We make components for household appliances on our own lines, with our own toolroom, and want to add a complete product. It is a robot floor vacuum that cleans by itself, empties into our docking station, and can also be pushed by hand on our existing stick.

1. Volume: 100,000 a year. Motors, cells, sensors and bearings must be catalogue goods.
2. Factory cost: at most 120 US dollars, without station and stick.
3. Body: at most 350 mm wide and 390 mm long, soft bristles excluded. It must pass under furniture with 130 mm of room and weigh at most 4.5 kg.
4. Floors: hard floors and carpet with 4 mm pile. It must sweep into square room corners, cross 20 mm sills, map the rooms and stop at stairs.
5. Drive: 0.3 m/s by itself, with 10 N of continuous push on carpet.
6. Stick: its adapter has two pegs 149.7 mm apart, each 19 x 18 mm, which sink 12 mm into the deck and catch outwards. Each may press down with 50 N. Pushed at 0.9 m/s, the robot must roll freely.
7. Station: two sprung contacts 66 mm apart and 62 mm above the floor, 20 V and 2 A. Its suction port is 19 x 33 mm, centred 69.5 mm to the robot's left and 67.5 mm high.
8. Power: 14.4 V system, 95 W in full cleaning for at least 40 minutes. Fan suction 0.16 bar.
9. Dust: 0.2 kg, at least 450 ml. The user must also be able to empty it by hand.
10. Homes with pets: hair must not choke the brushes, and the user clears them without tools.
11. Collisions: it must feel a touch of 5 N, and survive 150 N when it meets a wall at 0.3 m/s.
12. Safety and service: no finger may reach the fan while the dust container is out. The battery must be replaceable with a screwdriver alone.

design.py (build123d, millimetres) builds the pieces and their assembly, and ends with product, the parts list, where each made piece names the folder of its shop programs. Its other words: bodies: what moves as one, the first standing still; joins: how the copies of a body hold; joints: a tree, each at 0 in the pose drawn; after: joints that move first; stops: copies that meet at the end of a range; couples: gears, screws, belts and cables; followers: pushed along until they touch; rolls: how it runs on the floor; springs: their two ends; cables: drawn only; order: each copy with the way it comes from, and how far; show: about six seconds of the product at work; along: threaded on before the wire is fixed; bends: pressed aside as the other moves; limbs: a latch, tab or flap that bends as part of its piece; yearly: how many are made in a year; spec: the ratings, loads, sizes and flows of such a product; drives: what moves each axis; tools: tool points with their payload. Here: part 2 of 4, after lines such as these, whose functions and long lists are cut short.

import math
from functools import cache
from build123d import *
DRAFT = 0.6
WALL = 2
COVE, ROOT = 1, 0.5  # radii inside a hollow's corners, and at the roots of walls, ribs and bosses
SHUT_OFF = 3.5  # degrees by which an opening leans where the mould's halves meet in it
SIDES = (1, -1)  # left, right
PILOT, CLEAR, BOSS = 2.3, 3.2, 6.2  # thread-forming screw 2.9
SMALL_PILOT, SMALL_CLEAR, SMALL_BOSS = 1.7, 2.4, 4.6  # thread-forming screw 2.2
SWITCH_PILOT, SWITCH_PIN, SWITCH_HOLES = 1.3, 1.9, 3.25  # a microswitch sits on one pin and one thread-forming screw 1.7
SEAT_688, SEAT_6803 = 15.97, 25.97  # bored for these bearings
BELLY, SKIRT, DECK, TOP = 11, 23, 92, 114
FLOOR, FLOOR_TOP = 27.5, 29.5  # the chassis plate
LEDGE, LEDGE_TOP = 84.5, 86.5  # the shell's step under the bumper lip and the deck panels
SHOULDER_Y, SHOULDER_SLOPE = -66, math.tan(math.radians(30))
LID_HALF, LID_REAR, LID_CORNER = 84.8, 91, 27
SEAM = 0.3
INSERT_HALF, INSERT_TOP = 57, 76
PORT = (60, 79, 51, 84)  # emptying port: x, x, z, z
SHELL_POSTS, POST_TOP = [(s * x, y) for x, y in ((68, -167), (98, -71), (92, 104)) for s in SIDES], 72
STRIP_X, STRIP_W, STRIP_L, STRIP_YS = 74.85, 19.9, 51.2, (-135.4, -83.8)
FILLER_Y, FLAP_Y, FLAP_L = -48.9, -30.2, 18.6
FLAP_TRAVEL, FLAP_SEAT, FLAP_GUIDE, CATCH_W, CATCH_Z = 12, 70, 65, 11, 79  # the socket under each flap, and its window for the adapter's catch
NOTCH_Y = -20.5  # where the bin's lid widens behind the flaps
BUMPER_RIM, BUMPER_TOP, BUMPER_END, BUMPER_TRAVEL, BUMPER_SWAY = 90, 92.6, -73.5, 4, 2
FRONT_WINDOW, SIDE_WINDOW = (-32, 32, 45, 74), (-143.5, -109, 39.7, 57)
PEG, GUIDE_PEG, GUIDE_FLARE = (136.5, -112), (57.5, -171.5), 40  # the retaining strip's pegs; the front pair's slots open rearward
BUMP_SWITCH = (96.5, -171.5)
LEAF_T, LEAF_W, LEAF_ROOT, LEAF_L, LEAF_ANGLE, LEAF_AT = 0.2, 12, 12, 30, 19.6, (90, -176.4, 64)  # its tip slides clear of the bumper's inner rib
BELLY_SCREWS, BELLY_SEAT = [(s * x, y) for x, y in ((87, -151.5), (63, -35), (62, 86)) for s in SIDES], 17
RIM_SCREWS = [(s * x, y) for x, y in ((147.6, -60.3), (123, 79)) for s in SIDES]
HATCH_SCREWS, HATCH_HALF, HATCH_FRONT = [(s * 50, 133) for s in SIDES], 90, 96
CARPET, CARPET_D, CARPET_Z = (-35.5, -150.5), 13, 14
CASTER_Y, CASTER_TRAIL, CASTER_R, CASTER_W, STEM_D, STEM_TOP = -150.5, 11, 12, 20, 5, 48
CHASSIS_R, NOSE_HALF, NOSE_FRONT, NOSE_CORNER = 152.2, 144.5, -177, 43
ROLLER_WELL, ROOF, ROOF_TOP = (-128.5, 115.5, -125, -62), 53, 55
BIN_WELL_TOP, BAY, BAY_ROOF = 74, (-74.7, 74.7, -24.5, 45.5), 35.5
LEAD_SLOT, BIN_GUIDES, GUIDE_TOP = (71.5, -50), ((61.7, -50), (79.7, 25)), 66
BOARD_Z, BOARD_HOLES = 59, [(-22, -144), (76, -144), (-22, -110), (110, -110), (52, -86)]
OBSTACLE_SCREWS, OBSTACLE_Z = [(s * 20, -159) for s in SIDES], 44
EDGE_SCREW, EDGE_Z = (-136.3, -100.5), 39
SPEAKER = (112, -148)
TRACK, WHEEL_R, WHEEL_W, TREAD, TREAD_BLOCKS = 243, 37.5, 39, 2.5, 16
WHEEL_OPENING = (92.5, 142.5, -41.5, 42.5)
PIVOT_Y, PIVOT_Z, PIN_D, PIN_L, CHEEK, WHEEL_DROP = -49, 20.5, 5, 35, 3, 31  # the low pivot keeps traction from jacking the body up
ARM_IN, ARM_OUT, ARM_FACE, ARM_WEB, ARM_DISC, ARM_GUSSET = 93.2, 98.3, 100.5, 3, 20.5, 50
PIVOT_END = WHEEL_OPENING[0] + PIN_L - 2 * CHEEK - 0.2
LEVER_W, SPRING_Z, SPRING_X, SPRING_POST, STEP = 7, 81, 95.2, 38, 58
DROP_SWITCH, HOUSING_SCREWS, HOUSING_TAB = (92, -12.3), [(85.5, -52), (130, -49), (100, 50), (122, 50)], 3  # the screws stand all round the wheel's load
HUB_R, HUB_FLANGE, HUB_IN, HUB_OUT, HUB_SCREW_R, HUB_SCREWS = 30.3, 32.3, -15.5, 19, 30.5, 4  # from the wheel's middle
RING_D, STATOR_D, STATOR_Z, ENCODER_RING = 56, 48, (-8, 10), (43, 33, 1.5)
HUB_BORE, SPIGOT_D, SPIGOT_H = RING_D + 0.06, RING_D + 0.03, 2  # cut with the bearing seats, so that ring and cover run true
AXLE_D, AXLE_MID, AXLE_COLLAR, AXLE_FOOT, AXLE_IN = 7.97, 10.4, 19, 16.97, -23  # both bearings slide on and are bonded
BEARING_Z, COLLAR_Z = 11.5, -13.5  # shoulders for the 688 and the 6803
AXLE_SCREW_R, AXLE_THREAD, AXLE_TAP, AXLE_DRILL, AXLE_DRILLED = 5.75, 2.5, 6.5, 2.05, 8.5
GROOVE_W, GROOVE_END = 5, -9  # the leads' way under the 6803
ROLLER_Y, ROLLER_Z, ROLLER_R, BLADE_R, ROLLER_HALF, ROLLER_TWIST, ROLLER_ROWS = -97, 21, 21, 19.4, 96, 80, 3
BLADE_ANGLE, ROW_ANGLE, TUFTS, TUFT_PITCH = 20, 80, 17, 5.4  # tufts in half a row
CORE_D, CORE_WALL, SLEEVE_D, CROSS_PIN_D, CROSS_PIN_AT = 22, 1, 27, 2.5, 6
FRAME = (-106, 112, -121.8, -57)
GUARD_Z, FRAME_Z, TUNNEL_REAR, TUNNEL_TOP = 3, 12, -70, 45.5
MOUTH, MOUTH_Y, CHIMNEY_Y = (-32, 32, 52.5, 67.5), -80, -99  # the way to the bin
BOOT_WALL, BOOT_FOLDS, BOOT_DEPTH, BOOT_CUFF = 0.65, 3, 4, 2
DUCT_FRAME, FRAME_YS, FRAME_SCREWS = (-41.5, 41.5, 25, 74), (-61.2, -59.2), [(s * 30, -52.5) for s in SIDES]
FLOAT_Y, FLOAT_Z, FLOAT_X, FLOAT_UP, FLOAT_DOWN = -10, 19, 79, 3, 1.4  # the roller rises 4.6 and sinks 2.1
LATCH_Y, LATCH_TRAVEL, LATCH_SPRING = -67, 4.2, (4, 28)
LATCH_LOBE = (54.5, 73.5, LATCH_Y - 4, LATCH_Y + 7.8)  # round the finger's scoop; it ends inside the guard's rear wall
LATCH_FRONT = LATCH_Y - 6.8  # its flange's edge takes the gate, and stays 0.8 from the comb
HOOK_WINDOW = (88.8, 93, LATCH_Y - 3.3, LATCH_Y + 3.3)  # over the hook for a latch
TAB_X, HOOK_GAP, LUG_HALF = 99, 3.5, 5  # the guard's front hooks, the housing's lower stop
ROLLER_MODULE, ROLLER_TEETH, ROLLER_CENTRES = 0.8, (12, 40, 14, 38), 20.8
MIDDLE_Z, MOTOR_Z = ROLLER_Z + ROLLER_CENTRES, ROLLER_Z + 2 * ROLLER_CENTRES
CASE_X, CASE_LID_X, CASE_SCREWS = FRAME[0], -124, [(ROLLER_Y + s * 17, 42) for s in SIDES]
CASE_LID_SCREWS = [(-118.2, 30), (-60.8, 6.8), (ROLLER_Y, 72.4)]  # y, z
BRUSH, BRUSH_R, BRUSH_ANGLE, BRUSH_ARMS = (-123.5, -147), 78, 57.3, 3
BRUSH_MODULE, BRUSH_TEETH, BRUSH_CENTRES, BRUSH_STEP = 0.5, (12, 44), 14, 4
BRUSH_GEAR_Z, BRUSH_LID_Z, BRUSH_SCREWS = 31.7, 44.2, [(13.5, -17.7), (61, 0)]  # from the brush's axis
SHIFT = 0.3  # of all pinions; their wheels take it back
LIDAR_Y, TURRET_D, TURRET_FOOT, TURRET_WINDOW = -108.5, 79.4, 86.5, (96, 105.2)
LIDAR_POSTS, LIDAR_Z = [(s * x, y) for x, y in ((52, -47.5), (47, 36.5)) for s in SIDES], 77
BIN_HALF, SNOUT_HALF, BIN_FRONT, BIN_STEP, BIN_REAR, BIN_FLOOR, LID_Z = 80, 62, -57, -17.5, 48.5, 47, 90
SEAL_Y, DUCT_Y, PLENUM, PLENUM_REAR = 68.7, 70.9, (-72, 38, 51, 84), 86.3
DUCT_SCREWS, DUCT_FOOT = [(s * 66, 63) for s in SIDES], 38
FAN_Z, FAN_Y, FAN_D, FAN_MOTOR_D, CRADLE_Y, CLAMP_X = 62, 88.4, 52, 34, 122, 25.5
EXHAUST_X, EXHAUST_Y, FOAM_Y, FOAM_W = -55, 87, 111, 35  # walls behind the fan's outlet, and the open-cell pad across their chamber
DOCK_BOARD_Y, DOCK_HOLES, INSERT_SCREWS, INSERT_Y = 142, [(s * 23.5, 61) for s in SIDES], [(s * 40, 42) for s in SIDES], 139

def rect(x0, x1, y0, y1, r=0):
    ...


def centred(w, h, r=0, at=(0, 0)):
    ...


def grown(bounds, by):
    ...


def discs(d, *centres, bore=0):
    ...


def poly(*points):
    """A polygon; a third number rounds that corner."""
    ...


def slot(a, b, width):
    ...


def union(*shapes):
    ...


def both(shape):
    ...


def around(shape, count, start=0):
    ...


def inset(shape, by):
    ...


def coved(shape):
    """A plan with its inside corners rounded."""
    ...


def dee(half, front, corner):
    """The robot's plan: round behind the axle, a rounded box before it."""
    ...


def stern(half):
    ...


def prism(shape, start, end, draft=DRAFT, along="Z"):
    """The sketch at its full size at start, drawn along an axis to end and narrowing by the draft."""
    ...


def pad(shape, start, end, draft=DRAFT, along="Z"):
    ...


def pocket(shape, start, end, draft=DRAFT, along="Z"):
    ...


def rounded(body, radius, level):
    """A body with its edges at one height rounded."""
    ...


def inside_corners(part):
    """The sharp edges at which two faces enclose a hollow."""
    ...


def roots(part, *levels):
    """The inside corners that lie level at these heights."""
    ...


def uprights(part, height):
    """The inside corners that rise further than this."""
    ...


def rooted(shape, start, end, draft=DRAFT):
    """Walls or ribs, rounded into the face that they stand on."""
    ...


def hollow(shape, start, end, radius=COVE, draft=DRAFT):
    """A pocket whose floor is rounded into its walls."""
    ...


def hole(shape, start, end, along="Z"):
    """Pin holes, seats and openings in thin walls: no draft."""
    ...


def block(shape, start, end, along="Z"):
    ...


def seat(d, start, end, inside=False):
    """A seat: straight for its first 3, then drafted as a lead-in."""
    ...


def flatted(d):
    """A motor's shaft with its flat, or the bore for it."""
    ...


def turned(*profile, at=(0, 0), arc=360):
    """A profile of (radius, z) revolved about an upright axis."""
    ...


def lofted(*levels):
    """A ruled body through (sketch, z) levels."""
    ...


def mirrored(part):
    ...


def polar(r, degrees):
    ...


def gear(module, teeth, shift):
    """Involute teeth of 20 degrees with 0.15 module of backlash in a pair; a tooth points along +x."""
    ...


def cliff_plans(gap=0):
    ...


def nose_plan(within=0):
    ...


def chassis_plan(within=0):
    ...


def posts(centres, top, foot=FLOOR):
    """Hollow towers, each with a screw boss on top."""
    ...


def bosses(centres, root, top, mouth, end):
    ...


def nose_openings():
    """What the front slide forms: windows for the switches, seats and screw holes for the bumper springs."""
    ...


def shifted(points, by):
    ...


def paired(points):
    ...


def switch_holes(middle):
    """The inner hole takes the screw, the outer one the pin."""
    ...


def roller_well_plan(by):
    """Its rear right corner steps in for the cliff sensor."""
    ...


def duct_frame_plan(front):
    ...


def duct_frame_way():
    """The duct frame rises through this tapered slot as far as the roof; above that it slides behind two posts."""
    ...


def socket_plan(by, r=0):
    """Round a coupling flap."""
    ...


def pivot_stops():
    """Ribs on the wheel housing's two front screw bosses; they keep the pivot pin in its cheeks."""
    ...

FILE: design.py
def make_chassis():
    caster, lidar_posts = (0, CASTER_Y), shifted(LIDAR_POSTS, (0, LIDAR_Y))
    towers, roof_towers = SHELL_POSTS[:2] + SHELL_POSTS[4:], SHELL_POSTS[2:4]
    back = DUCT_Y + WALL - 0.1  # the well's rear corners hold the air duct against its gasket
    well = [(0, -61.5), (SNOUT_HALF + 3.8, -61.5), (SNOUT_HALF + 3.8, -21.8), (86.2, -21.8), (86.2, back + 2.2), (82, back + 2.2), (82, back), (84, back), (84, -19.6), (SNOUT_HALF + 1.6, -19.6), (SNOUT_HALF + 1.6, -59.2), (0, -59.2)]
    beyond = EXHAUST_X - FOAM_W
    exhaust = union(rect(EXHAUST_X - 1.2, EXHAUST_X + 1.2, EXHAUST_Y, 125), rect(-160, EXHAUST_X, EXHAUST_Y, EXHAUST_Y + 2.4), rect(beyond - 2.4, beyond, 108, 130)) & stern(CHASSIS_R - 0.3)
    (px, py), (gx, gy), flaps, flare = PEG, GUIDE_PEG, paired([(STRIP_X, FLAP_Y)]), BUMPER_SWAY / math.tan(math.radians(GUIDE_FLARE))
    with BuildPart() as chassis:
        block(chassis_plan(), FLOOR, FLOOR_TOP)
        # front wall behind the bumper
        pad((nose_plan() - nose_plan(2.4)) & rect(-200, 200, -200, SHOULDER_Y - 5), FLOOR_TOP, LEDGE - 0.3, 0.5)
        pocket(union(rect(-33.4, 33.4, -185, -170), rect(-150, -135, SIDE_WINDOW[0] - 1.2, SIDE_WINDOW[1] + 1.4)), LEDGE, OBSTACLE_Z, 0.5)
        pocket(rect(-150, -135, SIDE_WINDOW[0] - 0.8, SIDE_WINDOW[1] + 1), OBSTACLE_Z, EDGE_Z, 0.5)
        fillet(roots(chassis.part, FLOOR_TOP), ROOT)
        pad(both(rect(34, 42, NOSE_FRONT - 0.44, NOSE_FRONT + 1)), FLOOR, 40, 0.5)  # the bumper lands on these
        # bin well
        pad(both(poly(*well)), FLOOR_TOP, BIN_WELL_TOP, 0.5)
        pocket(both(rect(83, 87, DROP_SWITCH[1] - 7.4, DROP_SWITCH[1] + 5)), BIN_WELL_TOP, STEP)
        # ribs that locate the bin; those at its sides taper, and centre it before its bolts and lid come down
        pad(both(union(*[rect(x - 1.2, x + 1.2, NOTCH_Y, BIN_STEP + 0.35) for x in (67.5, 74.5)])), FLOOR_TOP, LEDGE - 0.1, 0.5)
        for x, y in BIN_GUIDES:
            taper = both(poly((x - 1, GUIDE_TOP), (x + 0.3, GUIDE_TOP), (x + 2.6, BIN_WELL_TOP + 0.5), (x - 1, BIN_WELL_TOP + 0.5)))
            add(prism(both(rect(x, x + (3.4 if x < SNOUT_HALF else 5.8), y - 1.1, y + 1.1)), FLOOR_TOP, BIN_WELL_TOP, 0.5) - prism(taper, y - 2, y + 2, 0, "Y"))
        # the bin's rails, the sockets for the stick's adapter, roller well and battery bay, all rounded into each other and into the plate
        pad(both(rect(49, 51, -60, 44)), FLOOR_TOP, BIN_FLOOR)
        pad(socket_plan(1.95), FLOOR_TOP, LEDGE - 0.1, 0.5)
        add(rounded(prism(roller_well_plan(2), FLOOR_TOP, ROOF_TOP), COVE + WALL, ROOF_TOP))
        pad(rect(*grown(BAY, 2), 3), FLOOR_TOP, BAY_ROOF + WALL)
        fillet(uprights(chassis.part, 20), ROOT + 0.05)
        for level in (FLOOR_TOP, BAY_ROOF + WALL):
            fillet(roots(chassis.part, level), ROOT)
        # walls behind the fan's outlet, low rim round the rear, ribs under the rear
        add(rooted(coved(exhaust), FLOOR_TOP, 87.4, 0.5) & prism(stern(CHASSIS_R - 0.2), FLOOR, LID_Z, 0))
        rim = (stern(CHASSIS_R + 1) - dee(CHASSIS_R - 1.8, -20, 5)) & both(rect(INSERT_HALF + 2, 200, 82, 200))
        add(rooted(rim, FLOOR_TOP, FLOOR_TOP + 5) & prism(stern(CHASSIS_R), FLOOR_TOP, LID_Z))
        add(rooted(union(*[rect(-x, x, y - 0.7, y + 0.7) for x, y in ((124, 56), (112, 72), (100, 96), (84, 113))], both(rect(29.3, 30.7, 49, 142)), both(rect(77.3, 78.7, 49, 116))), FLOOR, FLOOR - 4.5))
        # each socket has a hollow tower for its flap's stem and spring, and a window for the adapter's catch
        pad(socket_plan(1.47) & rect(-LID_HALF, LID_HALF, FLAP_Y - FLAP_L / 2, 0), LEDGE - 0.1, LID_Z - SEAM, 0.5)
        pocket(socket_plan(0.2, 0.9), LID_Z, BAY_ROOF + WALL + 0.5, 0.5)
        pocket(socket_plan(-0.26, 0.44) - rect(*grown(BAY, 2), 3), BAY_ROOF + WALL + 0.5, FLOOR_TOP, 0.5)
        pad(union(discs(11, *flaps), both(centred(STRIP_W + 2, 1.8, 0, (STRIP_X, FLAP_Y)))), FLOOR_TOP, FLAP_SEAT, 0.5)
        fillet(uprights(chassis.part, 30).filter_by(lambda edge: abs(abs(edge.center().X) - STRIP_X) > 8), ROOT)
        pocket(discs(7.4, *flaps), FLOOR, FLAP_GUIDE, 0.5)
        pocket(discs(SMALL_BOSS + 0.5, *flaps), FLAP_SEAT, FLAP_GUIDE)
        pocket(both(centred(6, CATCH_W, 0, (LID_HALF + 1, FLAP_Y))), LEDGE, CATCH_Z)
        # caster socket, the battery bay's skirt, and the hollows of bay and roller well
        pad(discs(15.6, caster), FLOOR_TOP, BAY_ROOF + WALL)
        pad(discs(9.6, caster), BAY_ROOF + WALL, STEM_TOP)
        pocket(discs(11.6, caster), FLOOR, BAY_ROOF)
        add(rooted(rect(*grown(BAY, 2), 3), FLOOR, BAY_ROOF - 18))
        pocket(union(rect(*BAY, 1), rect(9, 22, -30, -20)), FLOOR, BAY_ROOF - 18, -DRAFT)
        hollow(rect(*BAY, 1), FLOOR, BAY_ROOF, 0.6)  # as large as the cells' ends allow
        hollow(roller_well_plan(0), FLOOR, ROOF)
        pad(rect(69, 71, ROLLER_Y - 4, ROLLER_Y + 10), ROOF, TUNNEL_TOP + 4.6)  # the roller's upper stop
        pad(both(rect(MOUTH[1] + 6, DUCT_FRAME[1] + 3.5, -64, -61)), ROOF, BIN_WELL_TOP, 0.5)
        hole(union(roller_well_plan(-0.3) & rect(-140, -104, -124, -64.5), rect(-110, -59, -113, -77.5, 2), rect(MOUTH[0] - 6.6, MOUTH[1] + 6.6, CHIMNEY_Y - 3, -58, 2)), ROOF - COVE, ROOF_TOP + 0.1)
        pocket(rect(MOUTH[0] - 6.8, MOUTH[1] + 6.8, -65, -58), BIN_WELL_TOP, ROOF, 0.5)
        add(duct_frame_way(), mode=Mode.SUBTRACT)
        pocket(duct_frame_plan(FRAME_YS[0] - 0.05), ROOF, BIN_WELL_TOP + 1, -0.5)
        pocket(rect(EXHAUST_X - 3, EXHAUST_X + 3, FAN_Y + 0.6, FAN_Y + 21.4), 88, FAN_Z + 7.6)
        # towers for the shell's screws
        pad(discs(11, *towers), FLOOR_TOP, POST_TOP)
        pad(union(*[rect(x - 2.2, x + 2.2, NOSE_FRONT + 1.2, y - 3) for x, y in towers[:2]]), FLOOR_TOP, POST_TOP, 0.5)  # webs tie the front pair to the wall
        pad(discs(10.6, *roof_towers), ROOF_TOP, POST_TOP)
        pocket(discs(7.4, *towers), FLOOR, POST_TOP - WALL)
        pocket(discs(7, *roof_towers), ROOF, POST_TOP - WALL)
        hole(discs(CLEAR, *SHELL_POSTS), POST_TOP - WALL, POST_TOP)
        # fan cradle, tabs for the rear insert, ribs for the bumper springs' screws
        add(rooted(rect(-CLAMP_X, CLAMP_X, CRADLE_Y - 1.4, CRADLE_Y + 1.4), FLOOR_TOP, FAN_Z - 0.5))
        hole(discs(FAN_MOTOR_D + 4, (0, FAN_Z)), CRADLE_Y - 2, CRADLE_Y + 2, "Y")
        x, z = INSERT_SCREWS[0]
        pad(both(rect(x - 4.6, x + 4.6, INSERT_Y - 2.2, INSERT_Y + 0.1)), FLOOR_TOP, z + 4, 0.5)
        hole(both(slot((x, z), (x, z + 9), CLEAR)), INSERT_Y - 3, INSERT_Y + 1, "Y")
        pad(both(rect(LEAF_AT[0] - 7.5, LEAF_AT[0] - 2.5, -175.5, -168, 1)), FLOOR_TOP, LEAF_AT[2] + 4, 0.5)
        # posts and bosses for lidar, board, fan clamp, sensors, gearbox and duct
        posts(lidar_posts[:2], LIDAR_Z)
        posts(lidar_posts[2:], LIDAR_Z, ROOF)
        posts(BOARD_HOLES[:2], BOARD_Z)
        posts(paired([(CLAMP_X, CRADLE_Y)]), FAN_Z - 0.5)
        pad(discs(BOSS, *BOARD_HOLES[2:]), ROOF, ROOF - 2)
        bosses(BOARD_HOLES[2:], ROOF_TOP, BOARD_Z, BOARD_Z, ROOF - 2)
        bosses(OBSTACLE_SCREWS, FLOOR_TOP, OBSTACLE_Z, OBSTACLE_Z, FLOOR)
        bosses([EDGE_SCREW], FLOOR_TOP, EDGE_Z, EDGE_Z, FLOOR)
        bosses(shifted(BRUSH_SCREWS, BRUSH), FLOOR_TOP, BRUSH_LID_Z, BRUSH_LID_Z, FLOOR)
        bosses(DUCT_SCREWS, FLOOR_TOP, DUCT_FOOT, DUCT_FOOT, FLOOR)
        bosses(RIM_SCREWS + HATCH_SCREWS + FRAME_SCREWS, FLOOR_TOP, DUCT_FOOT, FLOOR, DUCT_FOOT)
        bosses(BELLY_SCREWS, FLOOR, BELLY_SEAT + WALL, BELLY_SEAT + WALL, FLOOR_TOP)
        pad(both(pivot_stops()), FLOOR, PIVOT_Z)
        bosses(paired(HOUSING_SCREWS), FLOOR, PIVOT_Z, FLOOR_TOP, PIVOT_Z)
        # seats for cliff sensors, speaker, switches, carpet sensor and the roller's trunnions
        pad(cliff_plans(1.5) & chassis_plan(0.1), FLOOR_TOP, FLOOR_TOP + 3)
        block(union(discs(31.4, SPEAKER, bore=28.2), both(discs(SWITCH_PIN, switch_holes(BUMP_SWITCH)[1]))), FLOOR_TOP, FLOOR_TOP + 3)
        pad(both(discs(3.8, switch_holes(BUMP_SWITCH)[0])), FLOOR, FLOOR - 2.4)
        hole(both(discs(SWITCH_PILOT, switch_holes(BUMP_SWITCH)[0])), FLOOR_TOP, FLOOR - 2.4)
        pad(discs(CARPET_D + 5.4, CARPET, bore=CARPET_D + 1.8), FLOOR, CARPET_Z + 2.6)
        pad(both(rect(FLOAT_X + 2.4, FLOAT_X + 5.6, FLOAT_Y - 5.6, FLOAT_Y + 5.6)), FLOOR, FLOAT_Z - 3)
        for s in SIDES:
            hole(slot((FLOAT_Y, FLOAT_Z), (FLOAT_Y, 0), 6.2), s * (FLOAT_X + 2), s * (FLOAT_X + 6), "X")
        # openings: wheels, the bumper's pegs, sensors, sound, leads
        wheels = both(union(rect(*WHEEL_OPENING), rect(WHEEL_OPENING[0] - CHEEK - 0.3, PIVOT_END + CHEEK + 0.5, PIVOT_Y - 7.3, WHEEL_OPENING[2])))
        sway = poly((gx, gy), *[(gx + s * BUMPER_SWAY, gy + y) for s, y in ((1, flare), (1, BUMPER_TRAVEL + 0.1), (-1, BUMPER_TRAVEL + 0.1), (-1, flare))])
        pegs = both(union(rect(px - 2 - BUMPER_SWAY, px + 2 + BUMPER_SWAY, py - 2, py + BUMPER_TRAVEL + 2.3, 1.5), inset(sway, -2.2)))
        sound = Pos(*SPEAKER) * union(discs(3), around(discs(3, (5, 0)), 6), around(discs(3, (10, 0)), 12))
        hole(union(wheels, pegs, sound, discs(10.8, BRUSH), discs(6, CARPET), both(centred(9, 13, 3, LEAD_SLOT))), FLOOR - 0.01, FLOOR_TOP + 0.01)
        hole(cliff_plans(0.1), FLOOR, FLOOR_TOP + 3)
        pocket(discs(STEM_D + 0.3, caster), STEM_TOP, BAY_ROOF, 0.5)
        add(nose_openings(), mode=Mode.SUBTRACT)
    return chassis.part


# ---------------------------------------------------------------- drive wheels

def housing_pins():
    """Pin holes for the pivot and for the spring's hook, formed from the inboard side."""
    return prism(discs(PIN_D - 0.04, (PIVOT_Y, PIVOT_Z)), 60, PIVOT_END + CHEEK + 0.4, 0, "X") + prism(discs(1.6, (SPRING_POST + 2.2, SPRING_Z)), 60, 98, 0, "X")


def lead_notch():
    return prism(rect(88, 94, -38.4, -31.6), 37.5, FLOOR_TOP, -SHUT_OFF)


def make_wheel_housing_left():
    """Hood over the wheel; its step stops the arm and carries spring and switch"""
    x0, x1, y0, y1 = WHEEL_OPENING
    top, lever, cheek = 2 * WHEEL_R + 4, math.radians(WHEEL_DROP), PIVOT_END + 0.2
    slot_end = PIVOT_Y + (STEP + WALL - PIVOT_Z) * math.tan(lever) + LEVER_W / 2 / math.cos(lever)
    arch = lambda by: prism(poly((y0 - 3 + by, 20), (y1 + 3 - by, 20), (y1 + 3 - by, top - by, 39 - by), (y0 - 3 + by, top - by, 39 - by)), 90, 150, 0, "X")
    with BuildPart() as housing:
        pad(union(rect(x0 - WALL, 102, y0 - WALL, y1 + WALL), rect(x0 - WALL, cheek + CHEEK, -59.4, y0 + 6), rect(x0 - CHEEK, x0, -59.4, y0 + 1)), FLOOR_TOP, STEP + WALL, 0.5)
        add(prism(rect(98.5, x1 + WALL, y0 - WALL, y1 + WALL), FLOOR_TOP, top + 1, 0.5) & arch(0))
        fillet(inside_corners(housing.part), ROOT)
        # the room under the step is rounded as far as the arm's edge allows
        hollow(poly((x0, -57.4, 0.8), (cheek, -57.4, 0.8), (cheek, y0 + 4.2, 0.8), (101.2, y0 + 4.2), (101.2, y1, 0.8), (x0, y1, 0.8)), FLOOR_TOP, STEP, ROOT, 0.5)
        hood = prism(rect(100.1, x1, y0, y1), FLOOR_TOP, top, 0.5) & arch(WALL)
        add(hood.fillet(COVE, hood.faces().sort_by(Axis.X)[-1].edges().sort_by(Axis.Z)[1:]), mode=Mode.SUBTRACT)
        fillet(inside_corners(housing.part).filter_by_position(Axis.Z, STEP + 5, top), COVE)
        pad(union(*[rect(x, x + CHEEK, PIVOT_Y - 7, PIVOT_Y + 7) for x in (x0 - CHEEK, cheek)]), FLOOR_TOP, PIVOT_Z - 6, 0.5)
        # screw tabs: one lies in a corner of the walls, the others between two gussets
        (ax, ay), (bx, by), *rear = HOUSING_SCREWS
        corner = poly((cheek + 1, y0 - 1), (bx + 5.5, y0 - 1), (bx + 5.5, by + 1), (bx + 2, by - 5), (cheek + 1, by - 5))
        pad(union(rect(ax - 3.8, x0 - 1, ay - 5.4, ay + 5.4), corner, *[rect(x - 5.4, x + 5.4, y1 + 1, y + 4) for x, y in rear]), FLOOR_TOP, FLOOR_TOP + HOUSING_TAB)
        gusset = lambda wall, tip: poly((wall, FLOOR_TOP + 1), (tip, FLOOR_TOP + 1), (tip, FLOOR_TOP + HOUSING_TAB), (wall, FLOOR_TOP + 13))
        for s in SIDES:
            add(prism(rect(ax - 3.3, x0 - 1, ay + s * 3.3, ay + s * 5.1), FLOOR_TOP + 1, STEP) & prism(gusset(x0 - 1, ax - 3.5), -100, 100, 0, "Y"))
            add(prism(union(*[rect(x + s * 3.3, x + s * 5.1, y1 + 1, y + 3.5) for x, y in rear]), FLOOR_TOP + 1, STEP) & prism(gusset(y1 + 1, rear[0][1] + 3.7), 80, 140, 0, "X"))
        hole(discs(CLEAR, *HOUSING_SCREWS), FLOOR_TOP, FLOOR_TOP + HOUSING_TAB)
        pad(rect(SPRING_X - 2.3, SPRING_X + 2.3, SPRING_POST - 0.15, SPRING_POST + 4.5), STEP + WALL, SPRING_Z + 3, 0.5)
        pad(rect(SPRING_X - 0.9, SPRING_X + 0.9, SPRING_POST - 7, SPRING_POST + 1), STEP + WALL, SPRING_Z - 7, 0.5)
        # the arm's lever presses the switch at the end of the wheel's drop
        screw, pin = switch_holes(DROP_SWITCH)
        pad(union(discs(4, screw), rect(screw[0], x0 - 1, screw[1] - 1, screw[1] + 1)), FLOOR_TOP, STEP + WALL, 0.5)
        hole(discs(SWITCH_PILOT, screw), STEP + WALL, STEP - 3)
        block(discs(SWITCH_PIN, pin), STEP + WALL, STEP + 5)
        hole(rect(ARM_IN - 0.3, ARM_OUT + 0.3, PIVOT_Y - LEVER_W / 2 - 0.5, slot_end), STEP - ROOT, STEP + WALL + ROOT)
        add([lead_notch(), housing_pins()], mode=Mode.SUBTRACT)
    return housing.part


def make_wheel_housing_right():
    return mirrored(make_wheel_housing_left())


def axle_screws():
    """Across the axle, whose y looks rearward; the leads' groove lies between the two at the front."""
    return [polar(AXLE_SCREW_R, angle) for angle in (90, 210, 330)]

def make_wheel_arm_left():
    """A ribbed plate between pivot, lever and axle; the axle is screwed into its socket."""
    pivot, axle, tip = (PIVOT_Y, PIVOT_Z), (0, WHEEL_R), (PIVOT_Y, SPRING_Z + 0.5)
    screws, foot, web = shifted([place[::-1] for place in axle_screws()], axle), TRACK / 2 + AXLE_IN, ARM_FACE - ARM_WEB
    plate = lambda by: union(discs(2 * (ARM_DISC - by), axle), poly((PIVOT_Y + by, PIVOT_Z - 1 + by), (-4, WHEEL_R - 19.4 + by), (-4, WHEEL_R + 19.4 - by), (PIVOT_Y + by, ARM_GUSSET - by)))
    ribs = union(discs(11, pivot), discs(22, axle), slot(pivot, (-5, WHEEL_R - 8), 2.2), slot((PIVOT_Y + 1, PIVOT_Z), (PIVOT_Y + 1, ARM_GUSSET), 5),
                 slot((-37, ARM_GUSSET), (-7, WHEEL_R + 6), 2.2), *[slot(axle, shifted([polar(ARM_DISC - 1, angle)], axle)[0], 2) for angle in (-75, -25, 25, 75)])
    with BuildPart() as arm:
        pad(union(plate(0), discs(11, pivot), slot(pivot, tip, LEVER_W)), ARM_OUT, ARM_IN, along="X")
        pad(plate(0), ARM_OUT, ARM_FACE, along="X")
        pocket(plate(2.2) - ribs, ARM_IN, web, along="X")
        pocket(union(slot((PIVOT_Y, PIVOT_Z + 9), (PIVOT_Y, SPRING_Z - 6), 3), discs(18, axle)), ARM_IN, foot - ARM_WEB, along="X")
        pad(discs(11, pivot), ARM_OUT, PIVOT_END, 0.5, "X")
        block(discs(9, pivot), ARM_IN, WHEEL_OPENING[0] + 0.2, "X")
        block(discs(22, axle), ARM_FACE, foot + 3, "X")
        block(discs(39, axle, bore=35.6), ARM_FACE, TRACK / 2 + HUB_IN - WALL - 0.6, "X")  # the ring keeps hair out
        hole(discs(AXLE_FOOT + 0.08, axle), foot, foot + 3, "X")
        window = slot((-6.5, WHEEL_R), (-13, WHEEL_R), 6)  # the lead's plug passes endwise
        hole(union(discs(PIN_D + 0.1, pivot), discs(AXLE_THREAD + 0.3, *screws), window, discs(1.6, (PIVOT_Y + 1, SPRING_Z))), 90, 130, "X")
    return arm.part


def make_wheel_arm_right():
    return mirrored(make_wheel_arm_left())


def hub_screws():
    return [polar(HUB_SCREW_R, k * 360 / HUB_SCREWS + 45) for k in range(HUB_SCREWS)]


def hub_plan(r, less=0):
    return union(discs(2 * r - less), discs(5.2 - less, *hub_screws()))


def make_wheel_hub():
    """The motor's rotor cup; its flange and the cover hold the tyre between them. z runs outward from the wheel's middle."""
    floor = HUB_OUT - WALL
    with BuildPart() as hub:
        block(hub_plan(HUB_FLANGE), floor, HUB_OUT)
        pad(hub_plan(HUB_R), floor, HUB_IN, 0.5)
        hole(discs(HUB_BORE), HUB_IN, STATOR_Z[1] + 1)
        pocket(discs(RING_D - 1.6), STATOR_Z[1] + 1, floor)
        pad(discs(20.4), floor, BEARING_Z)
        hole(discs(SEAT_688), BEARING_Z, BEARING_Z + 5.3)  # 0.3 to spare, so that the two bearings aren't strained
        hole(discs(13.6), BEARING_Z, floor + 0.4)
        hole(discs(SMALL_PILOT, *hub_screws()), HUB_IN, HUB_IN + 6)
    return hub.part


def make_hub_cover():
    face, bearing = HUB_IN - WALL, COLLAR_Z - 5
    with BuildPart() as cover:
        block(hub_plan(HUB_FLANGE), face, HUB_IN)
        block(union(discs(SPIGOT_D, bore=RING_D - 3), discs(30.4)), HUB_IN, HUB_IN + SPIGOT_H)
        block(discs(30.4), face, bearing - 1.5)
        hole(discs(SEAT_6803), bearing, COLLAR_Z)
        hole(union(discs(23.6), discs(SMALL_CLEAR, *hub_screws())), bearing - 1.5, HUB_IN)
    return cover.part


def make_tyre():
    base, half, pitch = WHEEL_R - TREAD, WHEEL_W / 2, 360 / TREAD_BLOCKS
    lug = poly((base - 1, -5.2), (WHEEL_R + 0.5, -4), (WHEEL_R + 0.5, 4), (base - 1, 5.2)) & discs(2 * WHEEL_R)
    with BuildPart() as tyre:
        for s, start in zip(SIDES, (0, pitch / 2)):
            pad(union(discs(2 * base), around(lug, TREAD_BLOCKS, start)), 0, s * half, 2)
            hole(around(discs(2, (base - 0.3, 0)), TREAD_BLOCKS, start), s * half, s * (half - 4))
        hole(hub_plan(HUB_R, 0.7), -half, half)  # stretched over the hub; its bosses are the keys
        for start, end in ((HUB_OUT - WALL, half), (HUB_IN, -half)):
            hole(hub_plan(HUB_FLANGE, 0.08), start, end)
    return tyre.part


def make_wheel_axle():
    """Its foot is screwed into the arm, and a groove takes the leads under the inner bearing"""
    r, mid, collar, foot, end = AXLE_D / 2, AXLE_MID / 2, AXLE_COLLAR / 2, AXLE_FOOT / 2, BEARING_Z + 5
    with BuildPart() as axle:
        add(turned((0, AXLE_IN), (foot - 0.4, AXLE_IN), (foot, AXLE_IN + 0.4), (foot, COLLAR_Z), (collar, COLLAR_Z), (collar, STATOR_Z[0]), (mid, STATOR_Z[0]),
                   (mid, BEARING_Z - 0.4), (mid - 0.4, BEARING_Z), (r, BEARING_Z), (r, end - 0.4), (r - 0.4, end), (0, end)))
        hole(slot((0, -AXLE_SCREW_R), (0, -AXLE_COLLAR), GROOVE_W), AXLE_IN, GROOVE_END)
        hole(discs(AXLE_THREAD, *axle_screws()), AXLE_IN, AXLE_IN + AXLE_TAP)
        hole(discs(AXLE_DRILL, *axle_screws()), AXLE_IN, AXLE_IN + AXLE_DRILLED)
    return axle.part


def make_stator():
    with BuildPart() as stator:
        block(discs(STATOR_D, bore=AXLE_MID - 0.02), *STATOR_Z)
        hole(around(union(rect(21.8, 25, -0.8, 0.8), poly((12, -1.2), (22, -3.4), (22, 3.4), (12, 1.2))), 12, 15), *STATOR_Z)
    return stator.part


def make_windings():
    with BuildPart() as windings:
        block(around(poly((12.1, -1.1), (21.9, -3.3), (21.9, 3.3), (12.1, 1.1)), 12, 15), *STATOR_Z)
        for start, end in ((STATOR_Z[0], STATOR_Z[0] - 3), (STATOR_Z[1], STATOR_Z[1] + 3)):
            block(around(poly((11.7, -2.9, 1), (21.6, -5.4, 1), (21.6, 5.4, 1), (11.7, 2.9, 1)), 12), start, end)
    return windings.part


def make_hall_board():
    """Its Hall array reads the angle off the encoder ring."""
    z = STATOR_Z[0] - 3
    with BuildPart() as board:
        block(discs(54, bore=23), z, z - 1)
        block(centred(5, 5, 0, (0, sum(ENCODER_RING[:2]) / 4)), z - 1, z - 2)
    return board.part


def make_magnet_ring():
    with BuildPart() as ring:
        block(discs(RING_D, bore=STATOR_D + 1), STATOR_Z[0] - 1, STATOR_Z[1] + 1)
        hole(around(rect(20, RING_D / 2 - 1.5, -0.6, 0.6), 14), STATOR_Z[0] - 1, STATOR_Z[1] + 1)
    return ring.part


# ---------------------------------------------------------------- roller module

def tunnel(within):
    """The roller's hood, or with a wall's thickness the room under it."""
    x0, _, y0, _ = FRAME
    top, y0, y1 = TUNNEL_TOP - within, y0 + within, TUNNEL_REAR - within
    arch = poly((y0 - 0.05, 5), (y1 + 0.05, 5), (y1 + 0.05, top, 24 - within), (y0 - 0.05, top, 24 - within))
    return prism(rect(x0 + within, 108 - within, y0, y1), FRAME_Z, top + 1) & prism(arch, -120, 120, 0, "X")


def chimney(within):
    """From the hood up to the mouth; its upper part stands forward to leave the boot its length."""
    half, rear, upper, top = MOUTH[1] + 4 - within, TUNNEL_REAR + 0.5 - within, MOUTH_Y - within, MOUTH[3] + 4.2 - within
    step = poly((rear + 1, 38 - within / 2), (upper + 0.15, 46.5 - within / 2), (upper - 0.12, top + 1), (rear + 1, top + 1))
    return prism(rect(-half - 0.5, half + 0.5, CHIMNEY_Y + within, rear, 2 - within / 2), FRAME_Z, top, 0.5) - prism(step, -50, 50, 0, "X")


def roller_housing_openings():
    """The mouth, the windows for the guard's hooks and the gear case's screw holes, each with the way that its slide leaves."""
    return [(prism(rect(*MOUTH, 3), MOUTH_Y - 4, -40, 0, "Y"), "+Y"),
            (prism(both(rect(TAB_X - 3, TAB_X + 3, FRAME_Z + 3, FRAME_Z + 7)), FRAME[2] + 2.6, -150, 0, "Y"), "-Y"),
            (prism(discs(PILOT, *CASE_SCREWS), CASE_X + 8.5, -140, 0, "X"), "-X")]


def make_roller_housing():
    """Swings on its trunnions; hidden by the guard"""
    with BuildPart() as housing:
        add(tunnel(0))
        block(rect(*FRAME), FRAME_Z, FRAME_Z + WALL)
        add(chimney(0))
        pad(union(*[rect(CASE_X, CASE_X + 10, y - 3, y + 3) for y, _ in CASE_SCREWS]), FRAME_Z, CASE_SCREWS[0][1] + 3)
        pad(both(rect(FLOAT_X - 1.4, FLOAT_X + 2.2, TUNNEL_REAR - 3, FRAME[3])), FRAME_Z + 1, FLOAT_Z + 4)
        add(tunnel(WALL), mode=Mode.SUBTRACT)
        add(chimney(WALL), mode=Mode.SUBTRACT)
        # arms with their webs and trunnions, and the lug that lands on the bottom cover
        block(both(poly((FLOAT_X, FRAME[3]), (FLOAT_X - 1.4, FRAME[3]), (FLOAT_X - 6, FRAME[3] + 8), (FLOAT_X, BAY[2] - 1))), FLOAT_Z - 1, FLOAT_Z + 1)
        for s in SIDES:
            block(slot((FRAME[3], FLOAT_Z), (FLOAT_Y, FLOAT_Z), 7.6), s * (FLOAT_X - 1.3), s * (FLOAT_X + 2.1), "X")
            block(discs(6, (FLOAT_Y, FLOAT_Z)), s * FLOAT_X, s * (FLOAT_X + 5.6), "X")
        lug = BELLY + WALL + (FLOAT_Y - ROLLER_Y + LUG_HALF) * math.tan(math.radians(FLOAT_DOWN))
        block(rect(107, 117.5, ROLLER_Y - LUG_HALF, ROLLER_Y + LUG_HALF), lug, lug + 3)
        block(rect(107, FRAME[1], ROLLER_Y - LUG_HALF, ROLLER_Y + LUG_HALF), FRAME_Z, lug)
        # saddle for the idle cap, notch for the drive, ribs over the comb
        add(prism(rect(103, 107, ROLLER_Y - 11, ROLLER_Y + 11), 44, FRAME_Z, 0.5) & tunnel(1))
        pocket(rect(102, 106, ROLLER_Y - 7.2, ROLLER_Y + 7.2), FRAME_Z, ROLLER_Z + 7.05, 0.5)
        hole(slot((ROLLER_Y, ROLLER_Z), (ROLLER_Y, 0), 20.8), CASE_X - 1, CASE_X + 3, "X")
        add(prism(both(rect(88.5, 90.5, -75.5, TUNNEL_REAR - 1)), 36, FRAME_Z + 2.2) & tunnel(1))
        # hooks for the guard's latches
        pocket(both(rect(*HOOK_WINDOW)), FRAME_Z, FRAME_Z + 30, -DRAFT)
        hook = poly((93, FRAME_Z), (92.9, GUARD_Z + 3.6), (89.2, GUARD_Z + 3.6), (89.2, GUARD_Z + 3.3), (89.9, GUARD_Z + 2.1), (95.4, GUARD_Z + 2.1), (95.5, FRAME_Z))
        add(prism(both(hook), LATCH_Y - 4, LATCH_Y + 4, 0, "Y") & prism(rect(-100, 100, *HOOK_WINDOW[2:]), FRAME_Z, GUARD_Z, SHUT_OFF))
        add([room for room, _ in roller_housing_openings()], mode=Mode.SUBTRACT)
    return housing.part


def case_plan(within=0):
    """Side view of the roller's gear case; its lower front corner clears the side brush."""
    plan = poly((FRAME[2], 13.5, 3), (-104, GUARD_Z, 10), (FRAME[3], GUARD_Z, 2.5), (FRAME[3], 13, 2.5), (-72, 20, 3), (-72, 48, 8), (-85, 76, 8), (-109, 76, 8), (FRAME[2], 48, 8))
    return inset(plan, within) if within else plan


def make_gear_case():
    roller, middle, motor, plate = (ROLLER_Y, ROLLER_Z), (ROLLER_Y, MIDDLE_Z), (ROLLER_Y, MOTOR_Z), CASE_X - WALL
    with BuildPart() as case:
        pad(case_plan(), CASE_LID_X, CASE_X, 0.5, "X")
        pocket(case_plan(1.5), CASE_LID_X, plate, 0.5, "X")
        pad(discs(SMALL_BOSS + 0.3, *CASE_LID_SCREWS), plate, CASE_LID_X, 0.5, "X")
        block(union(discs(20.4, roller), discs(7, middle)), plate, CASE_X - 3.5, "X")
        block(discs(6, middle), plate, CASE_X - 4.8, "X")
        block(discs(20.4, roller), CASE_X, CASE_X + 2.7, "X")
        hole(discs(SEAT_688, roller), CASE_X - 3.5, CASE_X + 1.5, "X")
        hole(discs(2.97, middle), CASE_X - 5, CASE_X - 1, "X")
        hole(union(discs(13.6, roller), discs(10.1, motor), discs(2.8, *shifted([(-8, 0), (8, 0)], motor)), discs(CLEAR, *CASE_SCREWS)), plate, CASE_X + 3, "X")
        hole(discs(SMALL_PILOT, *CASE_LID_SCREWS), CASE_LID_X, CASE_LID_X + 6, "X")
    return case.part


def make_gear_case_lid():
    with BuildPart() as lid:
        block(case_plan(), CASE_LID_X, CASE_LID_X - WALL, "X")
        block(union(discs(7, (ROLLER_Y, MIDDLE_Z)), discs(8, (ROLLER_Y, ROLLER_Z))), CASE_LID_X, CASE_LID_X + 0.8, "X")
        pad(discs(4, (ROLLER_Y, ROLLER_Z)), CASE_LID_X, CASE_LID_X + 8, along="X")
        pad(discs(4.4, (ROLLER_Y, MOTOR_Z)), CASE_LID_X, CASE_LID_X + 5.5, along="X")  # keeps the pinion on its shaft
        hole(discs(3.05, (ROLLER_Y, MIDDLE_Z)), CASE_LID_X + 0.8, CASE_LID_X - 1.1, "X")
        hole(discs(SMALL_CLEAR, *CASE_LID_SCREWS), CASE_LID_X, CASE_LID_X - WALL, "X")
    return lid.part


def pinion(module, teeth):
    """Turned so that a gap faces the wheel at -x."""
    return Rot(Z=180 / teeth) * gear(module, teeth, SHIFT)


def make_roller_pinion():
    """z runs outward from the motor's face, as on the two wheels that follow"""
    with BuildPart() as wheel:
        block(pinion(ROLLER_MODULE, ROLLER_TEETH[0]) - flatted(2.26), 4, 10.5)
    return wheel.part


def make_roller_middle_gear():
    with BuildPart() as wheel:
        block(gear(ROLLER_MODULE, ROLLER_TEETH[1], -SHIFT), 5, 10)
        hole(discs(25, bore=9), 5, 7.6)
        block(pinion(ROLLER_MODULE, ROLLER_TEETH[2]), 10, 17)
        for end in (5, 17):
            pocket(discs(3.12), 10, end, -0.55)
    return wheel.part


def spline(play=0):
    """Six straight teeth between gear and roller."""
    return union(discs(5.4 + 2 * play), around(rect(2, 5, -0.9 - play, 0.9 + play), 6)) & discs(7.8 + 2 * play)


def make_roller_gear():
    """Its spline drives the roller"""
    with BuildPart() as wheel:
        block(gear(ROLLER_MODULE, ROLLER_TEETH[3], -SHIFT), 11, 17)
        hole(discs(23.5, bore=9), 13.6, 17)
        pad(discs(8.2), 11, 3.5)
        seat(8.02, 3.5, -6.5)  # bearing 688
        add(prism(spline(), -6.5, -13.7) & turned((0, -6), (4.2, -6), (4.2, -12.2), (2.9, -13.7), (0, -13.7)))
        pocket(discs(4.15), 17, -5)
        pocket(discs(2.6), -5, -11.5)
    return wheel.part


def make_roller_tube():
    with BuildPart() as tube:
        block(discs(CORE_D, bore=CORE_D - 2 * CORE_WALL), 1 - ROLLER_HALF, ROLLER_HALF - 1)
        hole(discs(CROSS_PIN_D + 0.05, (0, 1 - ROLLER_HALF + CROSS_PIN_AT)), -CORE_D, CORE_D, "Y")
    return tube.part


def roller_plug():
    """An end of the roller: the flange lies on z = 0, the spigot is bonded in the tube."""
    bore = CORE_D - 2 * CORE_WALL
    block(discs(SLEEVE_D + 1), 0, 2)
    pad(discs(bore - 0.15), 0, -9)
    pocket(discs(bore - 3.6, bore=10.4), -9, 0)


def make_drive_plug(drilled=True):
    """A cross pin carries its torque into the tube."""
    with BuildPart() as plug:
        roller_plug()
        block(discs(12), 2, 4.2)
        pocket(spline(0.2), 4.2, -3)
        pocket(discs(2.6), -3, -3.5, 5)  # clears the gate on the spline's end
        if drilled:
            hole(discs(CROSS_PIN_D + 0.05, (0, -CROSS_PIN_AT)), -CORE_D, CORE_D, "Y")
    return plug.part


def make_idle_plug():
    with BuildPart() as plug:
        roller_plug()
        block(discs(4.2), 2, 3)
        seat(2.96, -6, 3, inside=True)
    return plug.part


def make_idle_cap():
    with BuildPart() as cap:
        pad(centred(14.1, 14.1, 2), 0, 7.7, 0.5)
        hole(discs(6.97), 0, 3)  # bearing 683
        hole(discs(5.6), 0, 6)
    return cap.part


def chevron(shape, length):
    """A section wound both ways from the roller's middle."""
    half = Solid.extrude_linear_with_rotation(shape.face(), (0, 0, 0), (0, 0, length), ROLLER_TWIST * length / ROLLER_HALF)
    return [half, half.mirror(Plane.XY)]


def dovetail():
    """Section of a bristle row's backing, and of its groove."""
    r = SLEEVE_D / 2
    return poly((r - 1.4, -2.9), (r - 0.3, -2), (r + 2, -2), (r + 2, 2), (r - 0.3, 2), (r - 1.4, 2.9))


def make_roller_sleeve():
    """Rubber sleeve with its V-shaped blades and a groove for each bristle row, stretched over the tube."""
    r = SLEEVE_D / 2
    blade = poly((r - 1, -2), (r + 1.5, -1.1), (BLADE_R, -0.6), (BLADE_R, 0.6), (r + 1.5, 1.1), (r - 1, 2))
    with BuildPart() as sleeve:
        add(chevron(union(discs(SLEEVE_D), around(blade, ROLLER_ROWS, BLADE_ANGLE)) - around(dovetail(), ROLLER_ROWS, ROW_ANGLE), ROLLER_HALF - 1))
        hole(discs(CORE_D - 0.5), -ROLLER_HALF, ROLLER_HALF)
    return sleeve.part


def make_bristle_row():
    """Tufts in a dovetailed backing; the plugs' flanges close the ends of its groove."""
    with BuildPart() as row:
        add(chevron(dovetail(), ROLLER_HALF - 1.1))
        for s in SIDES:
            spots = [(k + 0.5) * TUFT_PITCH for k in range(TUFTS)]
            add([Rot(Z=ROLLER_TWIST * z / ROLLER_HALF) * prism(centred(2, 3.2, 0, (0, s * z)), SLEEVE_D / 2 + 1, ROLLER_R - 0.1, -3, "X") for z in spots])
    return row.part


def guard_ramp(lift):
    """What the guard's sloping front, its rear bevel and the side brush's sweep take away."""
    y, rear, top, bevel = FRAME[2], FRAME[3], FRAME_Z - 1.5 + lift, GUARD_Z + lift
    return [prism(poly((rear - 2.5, -5), (rear - 2.5, bevel), (rear + 3, bevel + 3.2), (rear + 3, -5)), -120, 120, 0, "X"),
            prism(poly((-130, -5), (-112.5, -5), (-112.5, GUARD_Z + lift), (y, top), (-130, top)), -120, 120, 0, "X"),
            turned((0, -5), (49, -5), (49, 2.1 + lift), (24, 13 + lift), (0, 13 + lift), at=BRUSH)]


def make_roller_guard():
    x0, x1, y0, y1 = FRAME
    floor, keeper = GUARD_Z + 1.8, GUARD_Z + 6.2
    with BuildPart() as guard:
        add(prism(rect(x0 + 0.3, x1, y0, y1, 1), FRAME_Z, GUARD_Z) - guard_ramp(0))
        add(prism(rect(x0 + 2.1, x1 - 1.8, y0 + 1.8, y1 - 1.8), FRAME_Z + 1, floor) - guard_ramp(2.2), mode=Mode.SUBTRACT)
        # dam behind the roller, locating lugs, seats for comb, idle cap, spring and keeper
        pad(union(rect(x0 + 1, x1 - 1, -77.4, -76), both(rect(92.2, 94, -77, -73))), floor, FRAME_Z - 0.2)
        pad(both(rect(96, 101, TUNNEL_REAR - 3.7, TUNNEL_REAR - 2.1)), floor, FRAME_Z + 2)
        pad(rect(100.5, 103, ROLLER_Y - 5, ROLLER_Y + 5), floor, ROLLER_Z - 7.05)
        pad(union(*[rect(-30, 30, LATCH_Y + s * 2.2, LATCH_Y + s * 3.6) for s in SIDES], rect(-86, 86, -59.6, y1 - 1)), floor, keeper)
        block(both(discs(1.4, (24, LATCH_Y + 2.9))), keeper, keeper + 1.4)
        for s in SIDES:  # hooks that are tucked into the housing's front wall, with play for the guard to swing
            block(poly((y0 + 2.2, FRAME_Z), (y0 + 1.4, FRAME_Z), (y0 + 1.4, FRAME_Z - 2), (y0 + 3.6, FRAME_Z - 2.5), (y0 + 3.6, FRAME_Z + 6), (y0 + 2.5, FRAME_Z + 6), (y0 + 1.25, FRAME_Z + 4.1), (y0 + 1.25, FRAME_Z + HOOK_GAP), (y0 + 2.2, FRAME_Z + HOOK_GAP)),
                  s * (TAB_X - 2.5), s * (TAB_X + 2.5), "X")
        hole(union(rect(-ROLLER_HALF, ROLLER_HALF, ROLLER_Y - 15, ROLLER_Y + 15, 1.5), both(rect(43.3 - LATCH_TRAVEL, 84.5, LATCH_Y - 6.2, LATCH_Y + 6.2, 1.5))), 0, keeper)
        lobes = both(rect(*grown((LATCH_LOBE[0] - LATCH_TRAVEL, *LATCH_LOBE[1:]), 0.2), 3.7))
        hole(lobes, 0, floor)
        pocket(lobes, floor, keeper, -DRAFT)
        hole(discs(20.8, (ROLLER_Y, ROLLER_Z)), CASE_X, CASE_X + 3, "X")
    return guard.part


def make_guard_latch_left():
    y, low = LATCH_Y, GUARD_Z + 2
    with BuildPart() as latch:
        pad(union(rect(43.3, 84.5, y - 6, y + 6, 1.5), rect(*LATCH_LOBE, 3.5)), low, GUARD_Z, 1)
        pad(union(rect(40, 86, LATCH_FRONT, y + 7.2, 1), rect(*LATCH_LOBE, 3.5)), low, low + 1.5, 1)
        pad(union(rect(56, 72, y - 6.5, y + 6.8, 1), rect(LATCH_SPRING[1] / 2, 44, y - 2, y + 2), rect(71, 86, y - 2.5, y + 2.5)), low, low + 4)
        nose = [(91, low + 1.8), (91, low + 2.2), (89.25, low + 5.2), (88, low + 5.2), (88, low + 4)]  # its lead-in slants 30 degrees
        block(poly((85, low + 1.8), *nose, (85, low + 4)), y - 2.4, y + 2.4, "Y")
        add(lofted((rect(58, 70, y - 4.5, y + 7, 1.5), GUARD_Z), (rect(58.6, 69.4, y - 4.1, y + 3, 1.5), low + 2.6)), mode=Mode.SUBTRACT)  # the finger's scoop
        hole(poly((48, y), (51.5, y - 2), (51.5, y + 2)), GUARD_Z, GUARD_Z + 0.3)
    return latch.part


def make_guard_latch_right():
    return mirrored(make_guard_latch_left())


def make_latch_keeper():
    """Welded over the guard's latches"""
    with BuildPart() as keeper:
        block(rect(-83.5, 83.5, -74.4, -59, 1) - both(discs(1.5, (24, LATCH_Y + 2.9))), GUARD_Z + 6.2, GUARD_Z + 7.7)
    return keeper.part


def make_comb():
    """Stands behind the roller; its teeth reach 1.3 in between the tufts and clear the blades"""
    places, face = [k * TUFT_PITCH for k in range(2 - TUFTS, TUFTS - 1)], ROLLER_Y + ROLLER_R + 0.1
    teeth = [poly((x - 1.6, FRAME_Z + 1), (x + 1.6, FRAME_Z + 1), (x + 0.8, ROLLER_Z + 3), (x - 0.8, ROLLER_Z + 3)) for x in places]
    with BuildPart() as comb:
        block(union(rect(-92, 92, GUARD_Z + 1.8, FRAME_Z + 2), *teeth), face, face + 1.3, "Y")
        block(union(*[centred(1.1, 5, 0, (x, ROLLER_Z)) for x in places]), face, ROLLER_Y + BLADE_R + 0.2, "Y")
    return comb.part


def sheet_piece(shape, thickness):
    with BuildPart() as piece:
        block(shape, 0, thickness)
    return piece.part


SHEET_PIECES = {  # outline, thickness and material of what is cut on a steel-rule die
    "Guard lip": (lambda: centred(204, 4, 1, (3, 0)), 2, "rubber EPDM"),
    "Felt pad": (lambda: centred(8.5, 6.5, 0.8), 1, "felt"),
    "Felt strip": (lambda: centred(4.5, 21, 0.8), 1, "felt"),
    "Felt ring": (lambda: discs(19, bore=8.4), 4, "felt"),
    "Door gasket": (lambda: rect(-78, 49, 49.6, 86.4, 2) - rect(-74, 44, 53, 83, 1), 3, "foam"),
    "Duct gasket": (lambda: rect(-77, 82.2, 47.8, 87.2, 2) - [rect(x0, x1, *PLENUM[2:], 1) for x0, x1 in ((-74, 41.5), (44.7, 56.6))] - rect(*grown(PORT, 0.2), 1), 3, "foam"),
    "Inlet gasket": (lambda: rect(*grown(MOUTH, 3.2), 4) - rect(*grown(MOUTH, 0.2), 2), 3, "foam"),
    "Inlet flap": (lambda: rect(MOUTH[0] - 2, MOUTH[1] + 2, MOUTH[2] - 2, MOUTH[3] + 5, 2), 1, "rubber EPDM"),
    "Fan gasket": (lambda: discs(34, bore=22), 3, "foam"),
    "Emptying flap": (lambda: rect(*grown(PORT, -0.8), 2), 2, "rubber EPDM"),
    "Finder pad": (lambda: centred(30, 20, 2), 2, "foam"),
    "Exhaust foam": (lambda: centred(FOAM_W, 58, 2), 10, "foam"),
    "Battery pad": (lambda: centred(136, 56, 3), 2, "foam")}


def make_sheet_piece(name):
    outline, thickness, _ = SHEET_PIECES[name]
    return sheet_piece(outline(), thickness)


def boot_section(by):
    return centred(MOUTH[1] - MOUTH[0] + 2 * by, MOUTH[3] - MOUTH[2] + 2 * by, 3 + by)


def boot_folds(by):
    """The bellows' bore, or with a wall's radial thickness its outside."""
    end = FRAME_YS[0] - MOUTH_Y
    half = (end - 1 - BOOT_CUFF) / (2 * BOOT_FOLDS)
    levels = [(0.2, 0), *[(0.2 + BOOT_DEPTH * (k % 2), 1 + k * half) for k in range(2 * BOOT_FOLDS)], (0.6, end - BOOT_CUFF), (0.6, end)]
    return lofted(*[(boot_section(r + by), z) for r, z in levels])


def make_duct_boot():
    """Thin bellows: its flange is bonded to the floating housing, its cuff stretched over the duct frame's collar and bonded. z runs rearward"""
    slant = math.atan2(FRAME_YS[0] - MOUTH_Y - 1 - BOOT_CUFF, 2 * BOOT_FOLDS * BOOT_DEPTH)
    with BuildPart() as boot:
        add(boot_folds(round(BOOT_WALL / math.sin(slant), 1)))
        block(boot_section(3.6), -0.1, 0.8)
        add(boot_folds(0), mode=Mode.SUBTRACT)
        hole(boot_section(0.2), -0.1, 0)
    return boot.part


def make_duct_frame():
    """The boot's fixed end. It comes and goes with the roller module, and carries the foam that the bin's inlet lies against"""
    (front, rear), (x, y) = FRAME_YS, FRAME_SCREWS[0]
    with BuildPart() as frame:
        block(rect(*DUCT_FRAME, 1), front, rear, "Y")
        block(rect(*grown(MOUTH, 1.1), 4.1), front, front - BOOT_CUFF, "Y")
        pad(both(rect(x - 6, x + 6, FLOOR - WALL - 0.1, FLOOR + 0.05)), rear, y + 4, 0.55, "Y")
        hole(rect(*MOUTH, 3), front - BOOT_CUFF, rear, "Y")
        hole(both(slot((x, y), (x, y + 9), CLEAR)), FLOOR - 3, FLOOR + 1)
    return frame.part


# ---------------------------------------------------------------- side brush; the origin lies on its axis

def brush_case_plan(width):
    return slot((0, 0), (3 * BRUSH_CENTRES, 0), width)


def make_brush_case():
    """Three spur stages in a row"""
    pins, floor = [(BRUSH_CENTRES, 0), (2 * BRUSH_CENTRES, 0)], BRUSH_GEAR_Z - 0.5
    with BuildPart() as case:
        pad(brush_case_plan(27.6), BRUSH_LID_Z, FLOOR_TOP)
        pocket(brush_case_plan(24.4), BRUSH_LID_Z, floor)
        pad(discs(10.6), FLOOR_TOP, 21.5)
        block(union(discs(10), discs(4.6, pins[0])), floor, BRUSH_GEAR_Z - 0.1)
        pad(discs(4.8, pins[1]), floor, BRUSH_GEAR_Z + BRUSH_STEP - 0.1)
        pad(discs(3.6, (3 * BRUSH_CENTRES, 0)), floor, BRUSH_GEAR_Z + 2 * BRUSH_STEP - 1)  # keeps the pinion on its shaft
        pocket(discs(6.8), BRUSH_GEAR_Z, 20)
        hole(discs(1.97, *pins), 20, 40)
    return case.part


def make_brush_case_lid():
    motor, pins, top = (3 * BRUSH_CENTRES, 0), [(BRUSH_CENTRES, 0), (2 * BRUSH_CENTRES, 0)], BRUSH_LID_Z + WALL
    with BuildPart() as lid:
        block(union(brush_case_plan(27.6), *[slot((x * 0.8, y * 0.5), (x, y), 7) for x, y in BRUSH_SCREWS]), BRUSH_LID_Z, top)
        block(brush_case_plan(24.2) - brush_case_plan(22) - rect(36, 48, -20, 20), BRUSH_LID_Z, BRUSH_LID_Z - 1.2)
        pad(discs(8), BRUSH_LID_Z, 39.5)
        for k, pin in enumerate(pins):
            pad(discs(4.4, pin), BRUSH_LID_Z, BRUSH_GEAR_Z + (k + 1) * BRUSH_STEP + 2.7)
        pocket(discs(5.1), 39.5, BRUSH_LID_Z)
        hole(discs(2.05, *pins), 36, top - 0.55)
        hole(union(discs(6.1, motor), discs(2.2, *shifted([(0, -8.5), (0, 8.5)], motor)), discs(CLEAR, *BRUSH_SCREWS)), 36, top)
    return lid.part


def make_brush_pinion():
    with BuildPart() as wheel:
        block(pinion(BRUSH_MODULE, BRUSH_TEETH[0]) - flatted(1.96), 0, BRUSH_STEP)
    return wheel.part


def make_brush_gear():
    with BuildPart() as wheel:
        block(pinion(BRUSH_MODULE, BRUSH_TEETH[0]), 0, BRUSH_STEP)
        block(gear(BRUSH_MODULE, BRUSH_TEETH[1], -SHIFT), BRUSH_STEP, BRUSH_STEP + 2.5)
        hole(discs(2.1), 0, BRUSH_STEP + 2.5)
    return wheel.part


def make_brush_shaft():
    """The last wheel with its shaft; the brush clicks over the barbs on its flats, and its blue end shows."""
    with BuildPart() as shaft:
        block(gear(BRUSH_MODULE, BRUSH_TEETH[1], -SHIFT), BRUSH_GEAR_Z, BRUSH_GEAR_Z + 3.5)
        pad(discs(5), BRUSH_GEAR_Z + 3.5, BRUSH_LID_Z - 0.15)
        pad(discs(6.65), BRUSH_GEAR_Z, 5.6)
        hole(centred(8, 8) - centred(8.2, 4.6), 15, 5.6)
        pocket(discs(3), BRUSH_LID_Z, 15.5)
        block(poly((-2.65, 7.4), (2.65, 7.4), (2.65, 7), (2.1, 5.6), (-2.1, 5.6), (-2.65, 7)), -1.5, 1.5, "X")
    return shaft.part


BRUSH_LINE = [(0, 11.5), (18, 11), (27, 9), (35, 5.7), (42, 3), (48, 1.55), (56, 1.3), (BRUSH_R, 1.3)]  # an arm's middle: radius, height


def along_arm(thickness, first, last):
    """Side view of an arm, from one radius to another."""
    with BuildSketch() as side:
        with BuildLine():
            edges = [[(r, z + s * thickness / 2) for r, z in BRUSH_LINE] for s in SIDES]
            for edge in edges:
                Polyline(*edge)
            for k in (0, -1):
                Line(edges[0][k], edges[1][k])
        make_face()
    return side.sketch & rect(first, last, -5, 30)


def make_bristle_tuft():
    strands = [poly((26, y * 0.55 - 0.4), (45, y * 0.7 - 0.5), (BRUSH_R - abs(y) * 0.5, y * 2 - 0.8), (BRUSH_R - abs(y) * 0.5, y * 2 + 0.8), (45, y * 0.7 + 0.5), (26, y * 0.55 + 0.4)) for y in range(-2, 3)]
    with BuildPart() as tuft:
        add(prism(along_arm(2, 27, BRUSH_R), -6, 6, 0, "Y") & prism(union(*strands), 0, 15, 0))
    return tuft.part


def brush_tufts():
    return [Rot(Z=k * 360 / BRUSH_ARMS) * make_bristle_tuft() for k in range(BRUSH_ARMS)]


def make_brush_hub():
    """Moulded over the three tufts."""
    with BuildPart() as hub:
        add(turned((0, 5.8), (4.6, 5.8), (9.6, 8, 5), (10.5, 11.4), (10.4, 15), (8.8, 15), (8.6, 10.4), (5.2, 8.6), (5, 15), (0, 15)))
        arm = prism(along_arm(4, 9.2, 35), -4, 4, 0, "Y") & prism(poly((8, -3.2), (36, -2.5), (36, 2.5), (8, 3.2)), 0, 20, 0)
        add([Rot(Z=k * 360 / BRUSH_ARMS) * arm for k in range(BRUSH_ARMS)])
        hole(discs(6.42) & centred(8, 4.7), 5, 15)
        hole(discs(6.7), 5, 7.5)
        add(brush_tufts(), mode=Mode.SUBTRACT)
    return hub.part
